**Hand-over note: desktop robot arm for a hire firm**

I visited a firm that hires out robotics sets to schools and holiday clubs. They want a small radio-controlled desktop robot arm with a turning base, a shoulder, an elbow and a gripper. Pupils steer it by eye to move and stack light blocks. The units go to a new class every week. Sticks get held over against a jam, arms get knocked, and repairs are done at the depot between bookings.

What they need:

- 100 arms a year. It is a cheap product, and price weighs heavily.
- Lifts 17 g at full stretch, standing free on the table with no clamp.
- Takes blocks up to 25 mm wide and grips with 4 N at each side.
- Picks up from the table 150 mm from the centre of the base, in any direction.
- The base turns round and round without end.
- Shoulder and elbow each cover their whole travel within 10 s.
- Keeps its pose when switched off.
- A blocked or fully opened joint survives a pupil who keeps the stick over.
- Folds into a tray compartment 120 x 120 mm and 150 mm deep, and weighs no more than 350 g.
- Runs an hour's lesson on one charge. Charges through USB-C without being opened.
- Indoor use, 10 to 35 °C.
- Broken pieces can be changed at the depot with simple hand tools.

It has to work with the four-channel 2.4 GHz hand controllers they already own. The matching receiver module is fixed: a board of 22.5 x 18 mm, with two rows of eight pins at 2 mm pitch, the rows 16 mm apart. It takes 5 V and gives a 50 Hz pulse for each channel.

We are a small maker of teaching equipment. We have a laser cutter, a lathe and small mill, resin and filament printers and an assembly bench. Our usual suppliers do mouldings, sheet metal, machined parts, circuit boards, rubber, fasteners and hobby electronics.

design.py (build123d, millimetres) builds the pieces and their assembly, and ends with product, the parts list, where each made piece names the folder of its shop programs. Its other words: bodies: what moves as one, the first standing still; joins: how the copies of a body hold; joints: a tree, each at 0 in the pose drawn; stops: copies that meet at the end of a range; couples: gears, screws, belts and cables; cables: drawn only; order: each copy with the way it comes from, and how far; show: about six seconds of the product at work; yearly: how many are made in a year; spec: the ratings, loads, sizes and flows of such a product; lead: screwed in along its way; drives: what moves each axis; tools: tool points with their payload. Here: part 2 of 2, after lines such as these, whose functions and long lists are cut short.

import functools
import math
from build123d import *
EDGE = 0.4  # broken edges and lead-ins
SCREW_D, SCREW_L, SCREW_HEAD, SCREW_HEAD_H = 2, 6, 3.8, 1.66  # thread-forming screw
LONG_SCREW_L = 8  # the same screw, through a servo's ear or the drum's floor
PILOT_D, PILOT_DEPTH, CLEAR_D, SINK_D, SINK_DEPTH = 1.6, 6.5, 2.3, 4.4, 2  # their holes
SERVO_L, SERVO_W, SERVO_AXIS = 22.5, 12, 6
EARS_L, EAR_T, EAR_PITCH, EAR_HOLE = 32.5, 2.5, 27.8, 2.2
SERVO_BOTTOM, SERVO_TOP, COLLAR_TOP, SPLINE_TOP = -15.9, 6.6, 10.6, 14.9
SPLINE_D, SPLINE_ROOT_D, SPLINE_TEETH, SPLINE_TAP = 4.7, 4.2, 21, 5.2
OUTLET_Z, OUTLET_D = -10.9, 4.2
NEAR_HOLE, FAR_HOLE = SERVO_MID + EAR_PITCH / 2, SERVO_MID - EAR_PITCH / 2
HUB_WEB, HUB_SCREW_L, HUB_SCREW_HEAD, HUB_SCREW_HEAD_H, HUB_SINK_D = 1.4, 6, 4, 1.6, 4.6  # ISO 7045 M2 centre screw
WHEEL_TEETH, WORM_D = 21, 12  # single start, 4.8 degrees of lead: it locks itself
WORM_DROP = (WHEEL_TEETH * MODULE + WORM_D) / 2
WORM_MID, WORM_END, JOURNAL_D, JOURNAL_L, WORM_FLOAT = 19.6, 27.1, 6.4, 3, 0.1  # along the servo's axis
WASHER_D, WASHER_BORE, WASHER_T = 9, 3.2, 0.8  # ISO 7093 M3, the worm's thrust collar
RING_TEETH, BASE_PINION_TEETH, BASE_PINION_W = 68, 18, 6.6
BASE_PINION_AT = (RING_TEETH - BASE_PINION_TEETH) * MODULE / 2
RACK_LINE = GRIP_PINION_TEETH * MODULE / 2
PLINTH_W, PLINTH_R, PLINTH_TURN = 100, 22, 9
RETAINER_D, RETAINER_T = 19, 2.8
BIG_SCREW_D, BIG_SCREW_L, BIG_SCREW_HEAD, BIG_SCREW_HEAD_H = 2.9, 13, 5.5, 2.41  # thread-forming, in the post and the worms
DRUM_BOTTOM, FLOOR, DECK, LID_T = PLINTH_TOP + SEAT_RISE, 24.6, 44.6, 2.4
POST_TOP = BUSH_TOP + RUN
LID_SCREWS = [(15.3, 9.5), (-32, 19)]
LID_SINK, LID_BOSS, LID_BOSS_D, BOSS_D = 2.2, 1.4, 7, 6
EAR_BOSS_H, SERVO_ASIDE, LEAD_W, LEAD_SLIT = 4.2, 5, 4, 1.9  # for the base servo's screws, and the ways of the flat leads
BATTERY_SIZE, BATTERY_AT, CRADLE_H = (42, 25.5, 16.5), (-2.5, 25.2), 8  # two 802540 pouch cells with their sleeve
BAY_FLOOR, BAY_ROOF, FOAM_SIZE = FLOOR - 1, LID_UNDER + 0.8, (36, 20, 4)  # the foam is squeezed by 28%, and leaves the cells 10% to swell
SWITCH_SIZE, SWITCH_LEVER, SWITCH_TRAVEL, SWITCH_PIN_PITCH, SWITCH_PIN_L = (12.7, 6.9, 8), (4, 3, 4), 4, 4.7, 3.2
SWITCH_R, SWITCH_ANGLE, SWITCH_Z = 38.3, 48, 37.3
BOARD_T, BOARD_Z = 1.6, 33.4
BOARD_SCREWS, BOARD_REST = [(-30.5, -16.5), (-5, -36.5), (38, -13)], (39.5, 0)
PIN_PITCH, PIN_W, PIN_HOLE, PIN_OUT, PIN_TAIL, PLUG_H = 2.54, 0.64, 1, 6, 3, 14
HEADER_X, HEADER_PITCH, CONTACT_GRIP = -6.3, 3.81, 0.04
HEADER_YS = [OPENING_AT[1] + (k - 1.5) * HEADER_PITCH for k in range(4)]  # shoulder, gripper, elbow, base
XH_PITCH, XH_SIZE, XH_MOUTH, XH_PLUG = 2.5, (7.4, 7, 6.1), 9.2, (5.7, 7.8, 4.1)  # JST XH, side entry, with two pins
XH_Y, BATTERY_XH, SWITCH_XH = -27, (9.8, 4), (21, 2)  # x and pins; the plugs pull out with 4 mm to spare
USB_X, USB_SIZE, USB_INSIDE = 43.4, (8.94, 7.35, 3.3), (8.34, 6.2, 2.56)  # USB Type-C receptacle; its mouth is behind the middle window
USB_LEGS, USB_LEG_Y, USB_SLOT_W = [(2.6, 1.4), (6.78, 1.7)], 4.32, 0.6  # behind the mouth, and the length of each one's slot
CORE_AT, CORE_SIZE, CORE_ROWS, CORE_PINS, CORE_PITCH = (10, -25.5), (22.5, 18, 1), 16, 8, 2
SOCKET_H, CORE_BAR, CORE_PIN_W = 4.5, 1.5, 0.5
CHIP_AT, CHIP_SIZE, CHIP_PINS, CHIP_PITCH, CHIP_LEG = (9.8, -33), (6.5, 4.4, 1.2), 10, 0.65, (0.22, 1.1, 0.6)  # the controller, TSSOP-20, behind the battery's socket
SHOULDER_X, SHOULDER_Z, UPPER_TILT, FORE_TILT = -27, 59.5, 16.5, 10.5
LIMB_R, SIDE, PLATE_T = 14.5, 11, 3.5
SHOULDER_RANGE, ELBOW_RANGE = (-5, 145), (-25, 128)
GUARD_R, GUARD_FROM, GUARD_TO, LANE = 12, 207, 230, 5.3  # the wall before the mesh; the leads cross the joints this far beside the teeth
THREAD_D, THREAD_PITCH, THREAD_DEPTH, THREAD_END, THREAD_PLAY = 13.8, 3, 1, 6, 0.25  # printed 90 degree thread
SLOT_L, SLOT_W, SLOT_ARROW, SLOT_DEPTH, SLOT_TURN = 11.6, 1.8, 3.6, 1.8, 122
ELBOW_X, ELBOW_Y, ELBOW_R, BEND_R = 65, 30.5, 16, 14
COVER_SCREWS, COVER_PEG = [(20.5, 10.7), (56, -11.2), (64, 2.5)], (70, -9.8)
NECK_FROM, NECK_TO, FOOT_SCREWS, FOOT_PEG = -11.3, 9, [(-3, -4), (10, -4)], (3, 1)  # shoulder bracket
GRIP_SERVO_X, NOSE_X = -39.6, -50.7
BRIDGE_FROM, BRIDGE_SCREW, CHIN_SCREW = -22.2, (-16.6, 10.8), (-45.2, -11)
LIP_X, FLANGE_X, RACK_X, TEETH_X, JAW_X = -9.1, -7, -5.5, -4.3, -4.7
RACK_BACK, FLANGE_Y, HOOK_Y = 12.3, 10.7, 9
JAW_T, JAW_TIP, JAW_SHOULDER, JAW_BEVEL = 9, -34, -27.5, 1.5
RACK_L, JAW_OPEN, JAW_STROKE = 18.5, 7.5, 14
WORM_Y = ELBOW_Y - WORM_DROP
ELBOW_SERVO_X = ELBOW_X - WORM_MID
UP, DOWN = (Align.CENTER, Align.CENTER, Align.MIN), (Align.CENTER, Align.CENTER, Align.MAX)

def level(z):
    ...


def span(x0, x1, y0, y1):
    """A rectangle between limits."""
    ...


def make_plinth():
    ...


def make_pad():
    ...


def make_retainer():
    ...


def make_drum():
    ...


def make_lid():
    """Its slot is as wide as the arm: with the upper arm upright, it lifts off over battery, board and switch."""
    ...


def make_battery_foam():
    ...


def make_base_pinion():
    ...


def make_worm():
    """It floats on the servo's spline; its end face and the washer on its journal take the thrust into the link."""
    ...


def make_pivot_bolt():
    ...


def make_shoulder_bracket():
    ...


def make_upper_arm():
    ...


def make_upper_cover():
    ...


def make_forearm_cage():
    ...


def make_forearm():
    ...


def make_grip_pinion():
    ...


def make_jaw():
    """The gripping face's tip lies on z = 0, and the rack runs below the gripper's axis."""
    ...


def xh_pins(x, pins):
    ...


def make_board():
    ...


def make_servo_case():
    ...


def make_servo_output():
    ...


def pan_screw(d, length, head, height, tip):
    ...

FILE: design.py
def make_screw():
    return pan_screw(SCREW_D, SCREW_L, SCREW_HEAD, SCREW_HEAD_H, 0.4)


def make_long_screw():
    return pan_screw(SCREW_D, LONG_SCREW_L, SCREW_HEAD, SCREW_HEAD_H, 0.4)


def make_big_screw():
    return pan_screw(BIG_SCREW_D, BIG_SCREW_L, BIG_SCREW_HEAD, BIG_SCREW_HEAD_H, 0.6)


def make_washer():
    with BuildPart() as washer:
        Cylinder(WASHER_D / 2, WASHER_T, align=UP)
        Hole(WASHER_BORE / 2)
    return washer.part


def make_hub_screw():
    return pan_screw(SCREW_D, HUB_SCREW_L, HUB_SCREW_HEAD, HUB_SCREW_HEAD_H, 1.5)


def make_battery():
    with BuildPart() as battery:
        Box(*BATTERY_SIZE, align=UP)
        fillet(battery.edges(), 2)
    return battery.part


def make_switch_body():
    with BuildPart() as body:
        Box(*SWITCH_SIZE, align=UP)
        with Locations((0, 0, SWITCH_SIZE[2])):
            Box(SWITCH_LEVER[0] + SWITCH_TRAVEL, SWITCH_LEVER[1] + 0.2, 1, align=DOWN, mode=Mode.SUBTRACT)
        with GridLocations(SWITCH_PIN_PITCH, 0, 3, 1):
            Box(1.2, 0.4, SWITCH_PIN_L, align=DOWN)
    return body.part


def make_switch_lever():
    with BuildPart() as lever:
        with Locations((-SWITCH_TRAVEL / 2, 0, SWITCH_SIZE[2] - 1)):
            Box(SWITCH_LEVER[0], SWITCH_LEVER[1], SWITCH_LEVER[2] + 1, align=UP)
    return lever.part


def make_header():
    with BuildPart() as header:
        Box(3 * PIN_PITCH, PIN_PITCH, PIN_PITCH, align=UP)
        with BuildSketch(level(-PIN_TAIL)):
            with GridLocations(PIN_PITCH, 0, 3, 1):
                Rectangle(PIN_W, PIN_W)
        extrude(amount=PIN_TAIL + PIN_PITCH + PIN_OUT)
    return header.part


def make_servo_plug():
    with BuildPart() as plug:
        Box(3 * PIN_PITCH, PIN_PITCH, PLUG_H, align=UP)
        chamfer(plug.edges().filter_by(Axis.Z).group_by(Axis.Y)[0], EDGE)  # its key
        with GridLocations(PIN_PITCH, 0, 3, 1):
            Box(PIN_W - CONTACT_GRIP, PIN_W - CONTACT_GRIP, PIN_OUT + 1, align=UP, mode=Mode.SUBTRACT)
    return plug.part


def make_xh_socket(pins):
    """The pins go through the board at y = 0, and the mouth faces +y."""
    (width, depth, height), more = XH_SIZE, (pins - 2) * XH_PITCH
    with BuildPart() as socket:
        with Locations((0, XH_MOUTH - depth / 2, 0)):
            Box(width + more, depth, height, align=UP)
        with Locations((0, XH_MOUTH - depth / 2 + 1, height / 2)):
            Box(XH_PLUG[0] + more - CONTACT_GRIP, depth, XH_PLUG[2], mode=Mode.SUBTRACT)
        with BuildSketch(*[Plane.YZ.offset(x) for x, _ in xh_pins(0, pins)]):
            add(span(-PIN_W / 2, PIN_W / 2, -PIN_TAIL, height / 2))
            add(span(-PIN_W / 2, XH_MOUTH - depth, height / 2, height / 2 + PIN_W))
        extrude(amount=PIN_W / 2, both=True)
    return socket.part


def make_xh_plug(pins):
    more = (pins - 2) * XH_PITCH
    with BuildPart() as plug:
        with Locations((0, XH_PLUG[1] / 2, 0)):
            Box(XH_PLUG[0] + more, *XH_PLUG[1:])
        with Locations((0, XH_PLUG[1] - EDGE, 0)):  # grip
            Box(XH_SIZE[0] + more, 2 * EDGE, XH_PLUG[2])
    return plug.part


def make_usb_socket():
    """The mouth lies on x = 0 and faces +x."""
    (width, depth, height), (inner_w, inner_depth, inner_h) = USB_SIZE, USB_INSIDE
    with BuildPart() as socket:
        with BuildSketch(Plane.YZ):
            with Locations((0, height / 2)):
                RectangleRounded(width, height, 1.4)
        extrude(amount=-depth)
        with BuildSketch(Plane.YZ):
            with Locations((0, height / 2)):
                RectangleRounded(inner_w, inner_h, 1.1)
                Rectangle(6.7, 0.7, mode=Mode.SUBTRACT)  # tongue
        extrude(amount=-inner_depth, mode=Mode.SUBTRACT)
        with BuildSketch(level(-1)):  # legs
            with Locations(*[(-back, side * USB_LEG_Y) for back, _ in USB_LEGS for side in (-1, 1)]):
                Rectangle(0.8, 0.28)
        extrude(amount=1 + height / 2)
    return socket.part


def make_core_socket():
    with BuildPart() as socket:
        Box(CORE_PINS * CORE_PITCH, CORE_PITCH, SOCKET_H, align=DOWN)
        with BuildSketch(level(-SOCKET_H)):
            with GridLocations(CORE_PITCH, 0, CORE_PINS, 1):
                Rectangle(CORE_PIN_W - CONTACT_GRIP, CORE_PIN_W - CONTACT_GRIP)
        extrude(amount=SOCKET_H - 0.5, mode=Mode.SUBTRACT)
    return socket.part


def make_core_module():
    with BuildPart() as core:
        Box(*CORE_SIZE, align=DOWN)
        with GridLocations(0, CORE_ROWS, 1, 2):  # pin strips
            Box(CORE_PINS * CORE_PITCH, CORE_PITCH, CORE_BAR, align=UP)
        with GridLocations(CORE_PITCH, CORE_ROWS, CORE_PINS, 2):
            Box(CORE_PIN_W, CORE_PIN_W, CORE_BAR + 3.5, align=UP)
        with Locations((-2, 0, 0)):  # shield over the radio chip
            Box(9, 10, 2, align=UP)
        with BuildSketch(Plane.YZ.offset(CORE_SIZE[0] / 2)):  # USB-C socket
            with Locations((0, 1.6)):
                RectangleRounded(9, 3.2, 1.2)
        extrude(amount=-7)
    return core.part


def make_controller():
    with BuildPart() as chip:
        Box(*CHIP_SIZE, align=UP)
        with GridLocations(CHIP_PITCH, CHIP_SIZE[1] + 0.9, CHIP_PINS, 2):  # legs
            Box(*CHIP_LEG, align=UP)
    return chip.part


# ---- Where things stand
SHOULDER = Pos(SHOULDER_X, 0, SHOULDER_Z) * Rot(90, 0, 0)
UPPER = SHOULDER * Rot(0, 0, UPPER_TILT)
FORE = UPPER * Pos(ELBOW_X, ELBOW_Y) * Rot(0, 0, -UPPER_TILT - FORE_TILT)
ELBOW_BOLT = Rot(0, 0, SLOT_TURN) * Rot(180, 0, 0)
PLINTH = Rot(0, 0, PLINTH_TURN)
facing = lambda at, way, x_dir=None: Plane(at, x_dir=x_dir, z_dir=way).location
BASE_SERVO = facing((BASE_PINION_AT, 0, DRUM_BOTTOM), (0, 0, -1), (0, -1, 0))
SHOULDER_SERVO = SHOULDER * facing((WORM_MID, -WORM_DROP, 0), (-1, 0, 0), (0, -1, 0))
ELBOW_SERVO = UPPER * facing((ELBOW_SERVO_X, WORM_Y, 0), (1, 0, 0), (0, 1, 0))
GRIP_SERVO = FORE * facing((GRIP_SERVO_X, 0, 0), (-1, 0, 0), (0, -1, 0))
SWITCH = Rot(0, 0, SWITCH_ANGLE) * facing((SWITCH_R, 0, SWITCH_Z), (1, 0, 0), (0, 1, 0))
BOARD_TOP = BOARD_Z + BOARD_T
XH_PLUG_Y, XH_Z = XH_Y + XH_MOUTH - XH_SIZE[1] + 1, BOARD_TOP + XH_SIZE[2] / 2
ON_EAR = Pos(0, 0, EAR_T)  # a screw's head on the output side of an ear
UNDER_EAR = Rot(180, 0, 0)
SCREWS = [
    *[FORE * facing((x, y, SINK_DEPTH - SIDE), (0, 0, -1)) for x, y in (BRIDGE_SCREW, CHIN_SCREW)],
    *[UPPER * facing((x, y, SINK_DEPTH - SIDE), (0, 0, -1)) for x, y in COVER_SCREWS],
    *[Pos(x, y, BOARD_TOP) for x, y in BOARD_SCREWS],
    *[Pos(x, y, DECK - LID_SINK) for x, y in LID_SCREWS],
]
LONG_SCREWS = [
    GRIP_SERVO * Pos(NEAR_HOLE, 0) * UNDER_EAR,
    ELBOW_SERVO * Pos(FAR_HOLE, 0) * ON_EAR,
    SHOULDER_SERVO * Pos(NEAR_HOLE, 0) * UNDER_EAR,
    *[facing((SHOULDER_X + x, -z, DRUM_BOTTOM), (0, 0, -1)) for x, z in FOOT_SCREWS],
    *[BASE_SERVO * Pos(x, 0) * ON_EAR for x in (NEAR_HOLE, FAR_HOLE)],
]

if __name__ == "__main__":
    servo_case, servo_output, worm, jaw, bolt = make_servo_case(), make_servo_output(), make_worm(), make_jaw(), make_pivot_bolt()
    screw, long_screw, hub_screw, header, servo_plug = make_screw(), make_long_screw(), make_hub_screw(), make_header(), make_servo_plug()
    big_screw, washer, core_socket = make_big_screw(), make_washer(), make_core_socket()
    assembly = Compound(children=[
        PLINTH * make_plinth(),  # Plinth-1
        PLINTH * make_pad(),  # Pad-1
        PLINTH * Pos(0, 0, POST_TOP) * make_retainer(),  # Retainer-1
        Pos(0, 0, POST_TOP + RETAINER_T) * big_screw,  # Retainer screw-1
        Pos(0, 0, 0) * make_drum(),  # Drum-1
        Pos(0, 0, 0) * make_lid(),  # Lid-1
        SHOULDER * make_shoulder_bracket(),  # Shoulder bracket-1
        UPPER * make_upper_arm(),  # Upper arm-1
        UPPER * make_upper_cover(),  # Upper arm cover-1
        FORE * make_forearm(),  # Forearm-1
        FORE * make_forearm_cage(),  # Forearm cage-1
        *[place * bolt for place in (UPPER, FORE * ELBOW_BOLT)],  # Pivot bolt
        *[FORE * Rot(turn, 0, 0) * Pos(NOSE_X, 0, JAW_OPEN) * jaw for turn in (0, 180)],  # Jaw
        BASE_SERVO * make_base_pinion(),  # Base pinion-1
        *[place * worm for place in (SHOULDER_SERVO, ELBOW_SERVO)],  # Worm
        GRIP_SERVO * make_grip_pinion(),  # Gripper pinion-1
        *[place * servo_case for place in (BASE_SERVO, SHOULDER_SERVO, ELBOW_SERVO)],  # Axis servo
        *[place * servo_output for place in (BASE_SERVO, SHOULDER_SERVO, ELBOW_SERVO)],  # Axis servo output
        GRIP_SERVO * servo_case,  # Gripper servo-1
        GRIP_SERVO * servo_output,  # Gripper servo output-1
        *[place * Pos(0, 0, SPLINE_TOP + HUB_WEB) * hub_screw for place in (BASE_SERVO, GRIP_SERVO)],  # Centre screw
        *[place * Pos(0, 0, WORM_END + JOURNAL_L) * washer for place in (SHOULDER_SERVO, ELBOW_SERVO)],  # Thrust washer
        *[place * Pos(0, 0, WORM_END + JOURNAL_L + WASHER_T) * big_screw for place in (SHOULDER_SERVO, ELBOW_SERVO)],  # Worm screw
        *[place * screw for place in SCREWS],  # Screw
        *[place * long_screw for place in LONG_SCREWS],  # Long screw
        Pos(0, 0, BOARD_Z) * make_board(),  # Receiver board-1
        *[Pos(HEADER_X, y, BOARD_TOP) * header for y in HEADER_YS],  # Servo header
        *[Pos(HEADER_X, y, BOARD_TOP + PIN_PITCH) * servo_plug for y in HEADER_YS],  # Servo plug
        Pos(BATTERY_XH[0], XH_Y, BOARD_TOP) * make_xh_socket(BATTERY_XH[1]),  # Battery socket-1
        Pos(BATTERY_XH[0], XH_PLUG_Y, XH_Z) * make_xh_plug(BATTERY_XH[1]),  # Battery plug-1
        Pos(SWITCH_XH[0], XH_Y, BOARD_TOP) * make_xh_socket(SWITCH_XH[1]),  # Power socket-1
        Pos(SWITCH_XH[0], XH_PLUG_Y, XH_Z) * make_xh_plug(SWITCH_XH[1]),  # Power plug-1
        Pos(USB_X, 0, BOARD_TOP) * make_usb_socket(),  # USB socket-1
        *[Pos(CORE_AT[0], CORE_AT[1] + side * CORE_ROWS / 2, BOARD_Z) * core_socket for side in (-1, 1)],  # Module socket
        Pos(*CORE_AT, BOARD_Z - SOCKET_H - CORE_BAR) * make_core_module(),  # Receiver module-1
        Pos(*CHIP_AT, BOARD_TOP) * make_controller(),  # Controller-1
        Pos(*BATTERY_AT, BAY_FLOOR) * make_battery(),  # Battery-1
        Pos(*BATTERY_AT, BAY_ROOF - FOAM_SIZE[2]) * make_battery_foam(),  # Battery foam-1
        SWITCH * make_switch_body(),  # Power switch-1
        SWITCH * make_switch_lever(),  # Power switch lever-1
    ])


def at(frame, x=0, y=0, z=0):
    return [round(v, 3) for v in (frame * Pos(x, y, z)).position]


def way(frame, x, y, z):
    return [round(v, 5) for v in (frame * Pos(x, y, z)).position - frame.position]


def copies(name, *numbers):
    return [f"{name}-{n}" for n in numbers]


def put(names, direction=None, travel=30):
    step = {"put": [names] if isinstance(names, str) else names}
    return step | {"from": direction, "travel": travel} if direction else step


def greased(step, where):
    return step | {"grease": f"{GREASE}: {where}"}


def thrust_collar(n, frame):
    return [put(f"Thrust washer-{n}", way(frame, 0, 0, 1), 10), put(f"Worm screw-{n}", way(frame, 0, 0, 1), 20)]


ABOVE, BELOW, NEAR, FAR = [0, 0, 1], [0, 0, -1], [0, -1, 0], [0, 1, 0]
GREY, ORANGE = "#b4b4b7 plastic", "#e8820c plastic"
printed = lambda folder, finish=GREY: {"folder": folder, "material": "PLA", "finish": finish}
AXIS_SERVO = "hobby servo micro 9 g, turns on and on, 4.8 to 6 V, 0.1 N m"
GRIP_SERVO_NAME = "hobby servo micro 9 g, 180 deg, slip clutch, 4.8 to 6 V, 0.1 N m"
GREASE = "silicone grease with PTFE, NLGI 2, for plastics"
SWITCH_NAME = "slide switch SPDT, 12.7 x 6.9, 4 mm travel, lever 4"
servo_body = lambda name: {"bought": name, "material": "ABS", "finish": "black plastic", "grams": 10.3}
servo_shaft = lambda name: {"bought": name, "material": "acetal (POM)", "finish": "white plastic", "grams": 0.7,
                            "threads": [{"male": False, "d": SCREW_D, "pitch": 0.4, "from": [0, 0, SPLINE_TOP], "to": [0, 0, SPLINE_TOP - SPLINE_TAP]}]}
black = lambda name, grams, finish="black plastic": {"bought": name, "material": "PA6", "finish": finish, "grams": grams}
STALL, SERVO_SPEED, WORM_YIELD, SPUR_YIELD = 0.1, 430, 0.24, 0.9  # N m and deg/s at 4.8 V; efficiency of greased printed gears
STOP_TORQUE = 1  # N m: a servo stalled at 6 V against a stop, through a freshly greased worm
BASE_RATIO, JAW_RATE = RING_TEETH / BASE_PINION_TEETH, math.radians(RACK_LINE)


def drive(joint, by, ratio, efficiency):
    peak = STALL * ratio * efficiency
    return {"joint": joint, "by": by, "rated": round(peak / 2, 3), "peak": round(peak, 3), "speed": round(SERVO_SPEED / ratio), "brake": False}


def wires(route, finishes, d):
    """Wires side by side. A station is (body, frame, point, heading, step from one wire to the next)."""
    return [{"d": d, "finish": finish,
             "through": [[body, at(frame, *(Vector(point) + Vector(step) * ((len(finishes) - 1) / 2 - k))), way(frame, *Vector(heading).normalized())] for body, frame, point, heading, step in route]}
            for k, finish in enumerate(finishes)]


def on(body, frame, step, *stations):
    return [(body, frame, point, heading, step) for point, heading in stations]


def arch(y):
    """Up through the lid's opening, over, and down into a plug."""
    return [*on("drum", WORLD, (-WIRE_STEP, 0, 0), ((RISER_X, y, DECK), ABOVE), ((RISER_X, y, PLUG_TOP), ABOVE)),
            ("drum", WORLD, ((HEADER_X + RISER_X) / 2, y, PLUG_TOP + 3 * WIRE_D + WIRE_STEP), (1, 0, 0), ((PIN_PITCH - WIRE_STEP) / 2, 0, WIRE_STEP)),
            ("drum", WORLD, (HEADER_X, y, PLUG_TOP), BELOW, (PIN_PITCH, 0, 0))]


WIRE_D, WIRE_STEP, POWER_D, RISER_X = 1.1, 1.12, 1.3, -16.6
WORLD, PLUG_TOP, XH_BACK = Location(), BOARD_TOP + PIN_PITCH + PLUG_H, XH_PLUG_Y + XH_PLUG[1]
BY_X, BY_Y, BY_Z, BY_LESS_Z = (WIRE_STEP, 0, 0), (0, WIRE_STEP, 0), (0, 0, WIRE_STEP), (0, 0, -WIRE_STEP)
SERVO_WIRES = ["#f4660f plastic", "#e03a0c plastic", "#a8340e plastic"]  # signal, +5 V, ground
OUTLET = SERVO_AXIS - 0.8
# At each joint the lead rides over the stop lug, beside the teeth and outside the guard, and bows outward as the joint opens
GRIPPER_LEAD = [
    *on("forearm", FORE, BY_Z, ((GRIP_SERVO_X - OUTLET_Z, -OUTLET, 0), (0.5, -1, 0)), ((-24, -7.8, -1), (1, 0, -0.4)), ((-15.3, 2.5, -LANE), (0.2, 1, 0)), ((-11.6, 10.2, -LANE), (0.65, 0.75, 0))),
    *on("upper arm", UPPER, BY_Z, ((80, 41.5, -LANE), (0.8, -0.8, 0)), ((80.7, 16, -LANE), (-0.35, -1, 0)), ((76.5, 2.8, -LANE), (-0.55, -1, 0)), ((68, -3.6, -LANE), (-1, -0.3, 0)), ((56, -6.3, -LANE), (-1, -0.3, 0)),
        ((44, -9.6, -3), (-1, 0, 0.4))),
    ("upper arm", UPPER, (38, -9.1, 3), (-1, 0.25, 1.2), (0.5, 0.7, 0.7)),
    *on("upper arm", UPPER, BY_Y, ((33.4, -7.2, 9), (-0.7, 0.3, 1)), ((24, -3.7, 13), (-1, 0.35, 0.1))),
    *on("drum", WORLD, BY_Z, ((-21.5, -23, 65.3), (-0.1, -1, 0.3)), ((-7, -32.5, 68), (1, 0, -0.05))),
    ("drum", WORLD, (4.6, -27.5, 62.5), (-0.15, 0.7, -0.9), (0.9, 0.5, 0.4)),
    ("drum", WORLD, (-1, -24.3, 57.5), (-1, 0.25, -0.7), (0.9, 0.3, -0.8)),
    ("drum", WORLD, (HEADER_X, HEADER_YS[1], PLUG_TOP), (-0.3, 0, -1), (PIN_PITCH, 0, 0)),
]
ELBOW_LEAD = [
    *on("upper arm", UPPER, BY_Z, ((ELBOW_SERVO_X + OUTLET_Z, WORM_Y + OUTLET, 0), (0, 1, 0)), ((31.4, 22.6, 0), (-1, 0, 0)), ((28.3, 19.2, 0), (0, -1, 0)), ((27.9, 11, 0), (-0.1, -1, 0)),
        ((21.5, 5.8, 3), (-1, 0, 0.5)), ((12.9, 9.3, LANE), (-0.65, 0.75, 0))),
    *on("drum", SHOULDER, BY_Z, ((-5, 15.9, LANE), (-1, -0.3, 0)), ((-15.4, -1.5, LANE), (0.05, -1, 0)), ((-12.7, -15, LANE), (0.05, -1, 0))),
    ("drum", WORLD, (-39.6, -9, 36.5), (0, -1, -0.8), (0, -0.8, 0.8)),
    *on("drum", WORLD, BY_Z, ((-36, -11.6, 35.5), (1, -0.1, 0)), ((-22, -12, 37.5), (1, -0.4, 0.1))),
    *arch(HEADER_YS[2]),
]
WRAP_X, WRAP_TOP_X, WRAP_Y, SERVO_FOOT = SHOULDER_X + WORM_MID - OUTLET_Z, -3.5, SERVO_W / 2 + 0.7, SHOULDER_Z - WORM_DROP - OUTLET
SHOULDER_LEAD = [  # its spare length takes one turn round the servo, and crosses the top where the folded arm is hollow
    *on("drum", WORLD, BY_X, ((WRAP_X, 0, SERVO_FOOT), BELOW), ((WRAP_X, -WRAP_Y / 2, SERVO_FOOT - WRAP_Y / 2), NEAR), ((WRAP_X, -WRAP_Y, SERVO_FOOT), ABOVE), ((WRAP_X, -WRAP_Y, 50), ABOVE),
        ((WRAP_TOP_X + 0.5, -WRAP_Y, SHOULDER_Z - 0.5), (-0.3, 0, 1)), ((WRAP_TOP_X, -3, SHOULDER_Z + 2.8), FAR), ((WRAP_TOP_X, 3, SHOULDER_Z + 2.8), FAR), ((WRAP_TOP_X + 0.5, WRAP_Y, SHOULDER_Z - 0.5), (0.3, 0, -1)),
        ((WRAP_X, WRAP_Y, 50), BELOW), ((WRAP_X, WRAP_Y, 36), BELOW), ((WRAP_X, 3, 32.4), NEAR), ((WRAP_X, -5, 32.4), NEAR)),
    ("drum", WORLD, (1.2, -10.2, 34.3), (-0.7, -0.7, 0.5), (0.3, -0.8, -0.7)),
    *on("drum", WORLD, BY_LESS_Z, ((-4, -11.9, 37), (-1, -0.15, 0.3)), ((-12.5, -17, 37.8), (-0.2, -1, 0)), ((-13.5, -23.5, 38.4), (-0.3, -1, 0.35))),
    *arch(HEADER_YS[0]),
]
BASE_LEAD = [
    *on("drum", WORLD, BY_LESS_Z, ((BASE_PINION_AT, -OUTLET, DRUM_BOTTOM - OUTLET_Z), NEAR), ((20, -10.8, 31.5), (-1, 0, -0.3)), ((0, -11.5, 30), (-1, 0, 0)), ((-12, -11.3, 35), (-1, -0.2, 1))),
    *arch(HEADER_YS[3]),
]
BATTERY_WIRES = ["black plastic", "white plastic", "blue plastic", "red plastic"]  # minus, thermistor, tap between the cells, plus
BATTERY_LEAD = [
    *on("drum", WORLD, (0, 0, 1.4), ((10.4, BATTERY_AT[1] - BATTERY_SIZE[1] / 2, 35.5), NEAR), ((10.4, 4, 36), NEAR)),
    ("drum", WORLD, (11.8, -6, 37.5), NEAR, (-0.8, 0, 1.2)),
    ("drum", WORLD, (BATTERY_XH[0], XH_BACK, XH_Z), NEAR, (-XH_PITCH, 0, 0)),
]
SWITCH_LEAD = [
    ("drum", WORLD, (SWITCH_XH[0], XH_BACK, XH_Z), FAR, (XH_PITCH, 0, 0)),
    *on("drum", WORLD, (1.4, 0, 0), ((24, -7, 40), FAR), ((24, 15, 40), FAR)),
    ("drum", SWITCH, (-SWITCH_PIN_PITCH / 2, 0.2, 0.3 - SWITCH_PIN_L), (0, -1, 0.5), (-SWITCH_PIN_PITCH, 0, 0)),
]

product = {
    "name": "Desktop robot arm",
    "yearly": 100,
    "pieces": {
        "Plinth": printed("plinth"),
        "Pad": {"folder": "pad", "material": "rubber", "finish": "black rubber"},
        "Battery foam": {"folder": "battery_foam", "material": "foam", "finish": "black foam"},
        "Retainer": printed("retainer"),
        "Drum": printed("drum"),
        "Lid": printed("lid"),
        "Shoulder bracket": printed("shoulder_bracket"),
        "Upper arm": printed("upper_arm"),
        "Upper arm cover": printed("upper_cover"),
        "Forearm": printed("forearm"),
        "Forearm cage": printed("forearm_cage"),
        "Pivot bolt": printed("pivot_bolt"),
        "Jaw": printed("jaw"),
        "Base pinion": printed("base_pinion", ORANGE),
        "Worm": printed("worm", ORANGE),
        "Gripper pinion": printed("grip_pinion", ORANGE),
        "Receiver board": {"folder": "board", "material": "FR4", "finish": "black plastic"},  # black solder mask
        "Axis servo": servo_body(AXIS_SERVO),
        "Axis servo output": servo_shaft(AXIS_SERVO),
        "Gripper servo": servo_body(GRIP_SERVO_NAME),
        "Gripper servo output": servo_shaft(GRIP_SERVO_NAME),
        "Screw": {"bought": "TAPPING 2x6", "finish": "blackened steel"},
        "Long screw": {"bought": "TAPPING 2x8", "finish": "blackened steel"},
        "Retainer screw": {"bought": "TAPPING 2.9x13", "finish": "blackened steel"},
        "Worm screw": {"bought": "TAPPING 2.9x13", "finish": "blackened steel"},
        "Thrust washer": {"bought": "large or penny washer ISO7093 M3, 9 x 0.8, zinc steel", "material": "mild steel S235", "finish": "zinc steel", "grams": 0.35},
        "Centre screw": {"bought": "ISO7045 M2x6"},
        "Servo header": black("servo pin header, 3 pins at 2.54 mm, 3 A", 0.18),
        "Servo plug": black("servo lead plug, 3 pins, 2.54 mm, 3 A", 0.5),
        "Power socket": black("JST XH socket S2B-XH-A, 2 pins, 3 A", 0.3, "white plastic"),
        "Power plug": black("JST XH plug XHP-2, 3 A", 0.2, "white plastic"),
        "Battery socket": black("JST XH socket S4B-XH-A, 4 pins, 3 A", 0.5, "white plastic"),
        "Battery plug": black("JST XH plug XHP-4, 3 A", 0.35, "white plastic"),
        "USB socket": {"bought": "USB-C receptacle, 16 pins, for boards, 5 V 3 A", "material": "stainless steel 304", "finish": "nickel", "grams": 0.6},
        "Module socket": black("pin header, female 1x8, 2 mm pitch, surface mount", 0.2),
        "Receiver module": {"bought": "2.4 GHz receiver module of the hire firm's hand controllers, 4 channels, 5 V", "material": "FR4", "finish": "black paint", "grams": 3},
        "Controller": {"bought": "microcontroller TSSOP-20, 3.3 V, inputs that bear 5 V, 12-bit analogue inputs", "material": "FR4", "finish": "black plastic", "grams": 0.1},
        "Battery": {"bought": "lithium battery pack 2S, 7.4 V, 800 mAh, with protection board, balance tap and thermistor", "material": "lithium polymer in PVC sleeve", "finish": "black plastic", "grams": 34},
        "Power switch": {"bought": SWITCH_NAME, "material": "zinc steel", "finish": "blackened steel", "grams": 1.54},
        "Power switch lever": {"bought": SWITCH_NAME, "material": "acetal (POM)", "finish": "black plastic", "grams": 0.3},
    },
    "bodies": {
        "plinth": ["Plinth-1", "Pad-1", "Retainer-1", "Retainer screw-1"],
        "drum": ["Drum-1", "Lid-1", "Shoulder bracket-1", "Receiver board-1", "Receiver module-1", "Controller-1", "Battery-1", "Battery foam-1", "Power switch-1", *copies("Axis servo", 1, 2), *copies("Screw", 6, 7, 8, 9, 10), *copies("Long screw", 3, 4, 5, 6, 7),
                 *copies("Servo header", 1, 2, 3, 4), *copies("Servo plug", 1, 2, 3, 4), "Battery socket-1", "Battery plug-1", "Power socket-1", "Power plug-1", "USB socket-1", *copies("Module socket", 1, 2)],
        "upper arm": ["Upper arm-1", "Upper arm cover-1", "Pivot bolt-1", "Axis servo-3", *copies("Screw", 3, 4, 5), "Long screw-2"],
        "forearm": ["Forearm-1", "Forearm cage-1", "Pivot bolt-2", "Gripper servo-1", *copies("Screw", 1, 2), "Long screw-1"],
        "near jaw": ["Jaw-1"],
        "far jaw": ["Jaw-2"],
        "base pinion": ["Base pinion-1", "Axis servo output-1", "Centre screw-1"],
        "shoulder worm": ["Worm-1", "Axis servo output-2", "Thrust washer-1", "Worm screw-1"],
        "elbow worm": ["Worm-2", "Axis servo output-3", "Thrust washer-2", "Worm screw-2"],
        "gripper pinion": ["Gripper pinion-1", "Gripper servo output-1", "Centre screw-2"],
        "switch lever": ["Power switch lever-1"],
    },
    "joins": [
        ["Pad-1", "Plinth-1", "glue"], ["Battery foam-1", "Lid-1", "glue"],
        ["Pivot bolt-1", "Upper arm-1", "glue"], ["Pivot bolt-2", "Forearm-1", "glue"],  # screwed tight, with a thread lock for plastics that a coin can undo
        *[[name, "Receiver board-1", "solder"] for name in ["Controller-1", *copies("Servo header", 1, 2, 3, 4), "Battery socket-1", "Power socket-1", "USB socket-1", *copies("Module socket", 1, 2)]],
        # Plugs and module are held by their spring contacts, and pull off by hand
        *[[f"Servo plug-{n}", f"Servo header-{n}", "press"] for n in (1, 2, 3, 4)],
        ["Battery plug-1", "Battery socket-1", "press"], ["Power plug-1", "Power socket-1", "press"],
        *[["Receiver module-1", f"Module socket-{n}", "press"] for n in (1, 2)],
    ],
    # The operator steers by eye. Shoulder and elbow end on their stop lugs; the controller sees the servo's current rise there, stops it within 0.3 s, and backs it off
    "joints": [
        {"name": "base", "type": "hinge", "on": "plinth", "moves": "drum", "at": [0, 0, DRUM_BOTTOM], "axis": ABOVE},
        {"name": "shoulder", "type": "hinge", "on": "drum", "moves": "upper arm", "at": at(UPPER), "axis": NEAR, "range": list(SHOULDER_RANGE)},
        {"name": "elbow", "type": "hinge", "on": "upper arm", "moves": "forearm", "at": at(FORE), "axis": FAR, "range": list(ELBOW_RANGE)},
        {"name": "gripper", "type": "hinge", "on": "forearm", "moves": "gripper pinion", "at": at(GRIP_SERVO, z=COLLAR_TOP), "axis": way(GRIP_SERVO, 0, 0, 1), "range": [-JAW_OPEN / JAW_RATE, (JAW_STROKE - JAW_OPEN) / JAW_RATE]},
        *[{"name": name, "type": "slide", "on": "forearm", "moves": name, "at": at(FORE, NOSE_X + TEETH_X / 2, side * HOOK_Y), "axis": axis, "range": [-JAW_OPEN, JAW_STROKE - JAW_OPEN]} for name, side, axis in (("near jaw", -1, NEAR), ("far jaw", 1, FAR))],
        *[{"name": name, "type": "hinge", "on": on, "moves": name, "at": at(frame, z=COLLAR_TOP), "axis": way(frame, 0, 0, 1)} for name, on, frame in (("base pinion", "drum", BASE_SERVO), ("shoulder worm", "drum", SHOULDER_SERVO), ("elbow worm", "upper arm", ELBOW_SERVO))],
        {"name": "power", "type": "slide", "on": "drum", "moves": "switch lever", "at": at(SWITCH, z=SWITCH_SIZE[2]), "axis": way(SWITCH, 1, 0, 0), "range": [0, SWITCH_TRAVEL]},
    ],
    "couples": [
        {"follows": "base pinion", "drive": "base", "ratio": BASE_RATIO, "between": ["Base pinion-1", "Plinth-1"]},
        {"follows": "shoulder worm", "drive": "shoulder", "ratio": WHEEL_TEETH, "between": ["Worm-1", "Upper arm-1"]},
        {"follows": "elbow worm", "drive": "elbow", "ratio": WHEEL_TEETH, "between": ["Worm-2", "Forearm-1"]},
        {"follows": "near jaw", "drive": "gripper", "ratio": JAW_RATE, "between": ["Jaw-1", "Gripper pinion-1"]},
        {"follows": "far jaw", "drive": "gripper", "ratio": JAW_RATE, "between": ["Jaw-2", "Gripper pinion-1"]},
    ],
    "stops": [
        *[{"joint": "shoulder", "at": end, "between": ["Upper arm-1", "Shoulder bracket-1"]} for end in SHOULDER_RANGE],
        *[{"joint": "elbow", "at": end, "between": ["Forearm-1", "Upper arm-1"]} for end in ELBOW_RANGE],
        *[{"joint": name, "at": -JAW_OPEN, "between": pair} for name, pair in (("near jaw", ["Jaw-1", "Jaw-2"]), ("far jaw", ["Jaw-2", "Jaw-1"]))],
        *[{"joint": name, "at": JAW_STROKE - JAW_OPEN, "between": pair} for name, pair in (("near jaw", ["Jaw-1", "Forearm cage-1"]), ("far jaw", ["Jaw-2", "Forearm-1"]))],
    ],
    "drives": [
        drive("base", ["Axis servo-1", "Axis servo output-1"], BASE_RATIO, SPUR_YIELD),
        drive("shoulder", ["Axis servo-2", "Axis servo output-2"], WHEEL_TEETH, WORM_YIELD),
        drive("elbow", ["Axis servo-3", "Axis servo output-3"], WHEEL_TEETH, WORM_YIELD),
        drive("gripper", ["Gripper servo-1", "Gripper servo output-1"], 1, 1),
    ],
    "tools": [{"on": "Forearm-1", "at": at(FORE, NOSE_X + JAW_SHOULDER), "payload_kg": 0.017}],
    # Rails: 7.4 V, 2.3 A at most, from the battery by BATTERY_LEAD to the socket BT1, through the 2.6 A fuse F1 and the 3 A power switch (SWITCH_LEAD, J6) to the converter U1;
    # 5 V, 3 A from U1 to the four servo headers (0.6 A each at stall, 26 AWG), the receiver module (0.15 A) and, through a 3.3 V regulator, the controller U3 (0.01 A). The switch is the only stop: it cuts all drives.
    # 5 V, 0.5 A from the USB-C socket J7, behind the drum's middle window, to the charger U2, which balances the cells and reads their thermistor through BATTERY_LEAD.
    # It charges in any pose and with the switch off. U3 gets its firmware through pads on the board, before the lid goes on.
    # Each servo has its driver inside and takes a 50 Hz pulse from U3: shoulder J1, SHOULDER_LEAD; gripper J2, GRIPPER_LEAD; elbow J3, ELBOW_LEAD; base J4, BASE_LEAD.
    # U3 reads the receiver module's four pulses, and each servo's current at a shunt: it stops a stalled axis, backs shoulder and elbow off for 0.75 s, and eases the gripper to 0.2 A. It reads the battery too, and warns from 6.8 V.
    # The gripper servo's potentiometer is the only position sensor. There are no brakes: the worms hold the arm. The remote has a housing of its own and talks by radio.
    "cables": [*[wire for lead in (GRIPPER_LEAD, ELBOW_LEAD, SHOULDER_LEAD, BASE_LEAD) for wire in wires(lead, SERVO_WIRES, WIRE_D)],
               *wires(BATTERY_LEAD, BATTERY_WIRES, POWER_D), *wires(SWITCH_LEAD, ["red plastic", "red plastic"], POWER_D)],
    # Each plug comes crimped on its lead. The gripper and elbow leads are laid in the open upper arm before its cover goes on;
    # the finished arm then comes to the finished base, its elbow lead drops into the lid's slit, and both leads are plugged in through the opening
    "order": [
        {"group": "forearm", "steps": [
            put("Forearm cage-1"), greased(put("Jaw-1", FAR, 40), "rack and guide"), greased(put("Jaw-2", FAR, 30), "rack and guide"),
            {"put": ["Gripper servo-1", "Gripper servo output-1"], "path": [way(FORE, 1.3, 0, 0), [0, 35, 0]]},
            put("Long screw-1", way(FORE, 1, 0, 0), 30), put("Gripper pinion-1", way(FORE, -1, 0, 0), 40), put("Centre screw-2", way(FORE, -1, 0, 0), 40),
            put("Forearm-1", FAR), put(copies("Screw", 1, 2), FAR, 10)]},
        {"group": "elbow drive", "steps": [
            put(["Axis servo-3", "Axis servo output-3"]), greased(put("Worm-2", way(ELBOW_SERVO, 0, 0, 1), 10), "thread, journal and thrust faces"), *thrust_collar(2, ELBOW_SERVO)]},
        {"group": "arm", "steps": [
            put("Upper arm-1"), put("@elbow drive", FAR), put("Long screw-2", way(UPPER, 1, 0, 0), 42), put("@forearm", way(UPPER, 0, 1, 0), 40),
            greased(put("Pivot bolt-2", NEAR, 25), "countersink, bore and hub") | {"lead": THREAD_PITCH, "at": at(FORE)},
            put("Upper arm cover-1", FAR, 15), put(copies("Screw", 3, 4, 5), FAR, 10)]},
        {"group": "bracket", "steps": [
            put("Shoulder bracket-1"), greased({"put": ["Worm-1"], "path": [[JOURNAL_L + EDGE, 0, 0], [0, -25, 0]]}, "thread, journal and thrust faces"), *thrust_collar(1, SHOULDER_SERVO),
            put(["Axis servo-2", "Axis servo output-2"], [1, 0, 0], 20), put("Long screw-3", [1, 0, 0], 25)]},
        {"group": "receiver", "steps": [
            put("Receiver board-1"), put(copies("Module socket", 1, 2), BELOW, 10),
            put(["Controller-1", *copies("Servo header", 1, 2, 3, 4), "Battery socket-1", "Power socket-1", "USB socket-1"], ABOVE, 10), put("Receiver module-1", BELOW, 10)]},
        {"group": "lid", "steps": [put("Lid-1"), put("Battery foam-1", BELOW, 10)]},

        {"group": "drum", "steps": [
            put("Drum-1"), {"put": ["Power switch-1", "Power switch lever-1"], "path": [way(SWITCH, 0, 0, -SWITCH_SIZE[2] - SWITCH_LEVER[2] - EDGE), [0, 0, 20]]},
            {"put": ["Axis servo-1", "Axis servo output-1"], "path": [[SERVO_ASIDE, 0, 0], [0, 0, -30]]},
            put(copies("Long screw", 6, 7), BELOW, 20), put("Base pinion-1", BELOW, 10), put("Centre screw-1", BELOW, 10)]},
        put("Plinth-1"), put("Pad-1", BELOW, 10), greased(put("@drum", ABOVE), "ring gear, ring seat and post"), put("Retainer-1", ABOVE), put("Retainer screw-1", ABOVE),
        put("@bracket", ABOVE), put(copies("Long screw", 4, 5), BELOW),
        put("@receiver", ABOVE), put(copies("Screw", 6, 7, 8), ABOVE, 20), put("Battery-1", ABOVE),
        {"put": ["Battery plug-1", "Power plug-1"], "path": [[0, XH_SIZE[1], 0], [0, 0, 20]]}, put(copies("Servo plug", 1, 4), ABOVE, 15),
        put("@lid", ABOVE, 40), put(copies("Screw", 9, 10), ABOVE, 10),
        put("@arm", ABOVE, 40), greased(put("Pivot bolt-1", FAR, 25), "countersink, bore and hub") | {"lead": THREAD_PITCH, "at": at(UPPER)},
        put(copies("Servo plug", 2, 3), ABOVE, 15),
    ],
    "show": [
        {"move": {"base": 50, "shoulder": 50, "elbow": 40, "gripper": 60}, "seconds": 3},
        {"move": {"shoulder": 100, "elbow": 45}, "seconds": 2.8},
        {"move": {"gripper": -60}, "seconds": 0.6},
        {"move": {"base": -40, "shoulder": 65, "elbow": 70}, "seconds": 2.1},
        {"move": {"gripper": 60}, "seconds": 0.6},
    ],
    "spec": {"grams": 280, "volts": 7.4,
             "work": [{"drive": "gripper", "by": "motor", "out": "near jaw", "travel": JAW_STROKE, "newtons": 4, "rated": 1000 * STALL}],
             "loads": [{"joint": name, "newton_metres": STOP_TORQUE} for name in ("shoulder", "elbow")]},
}
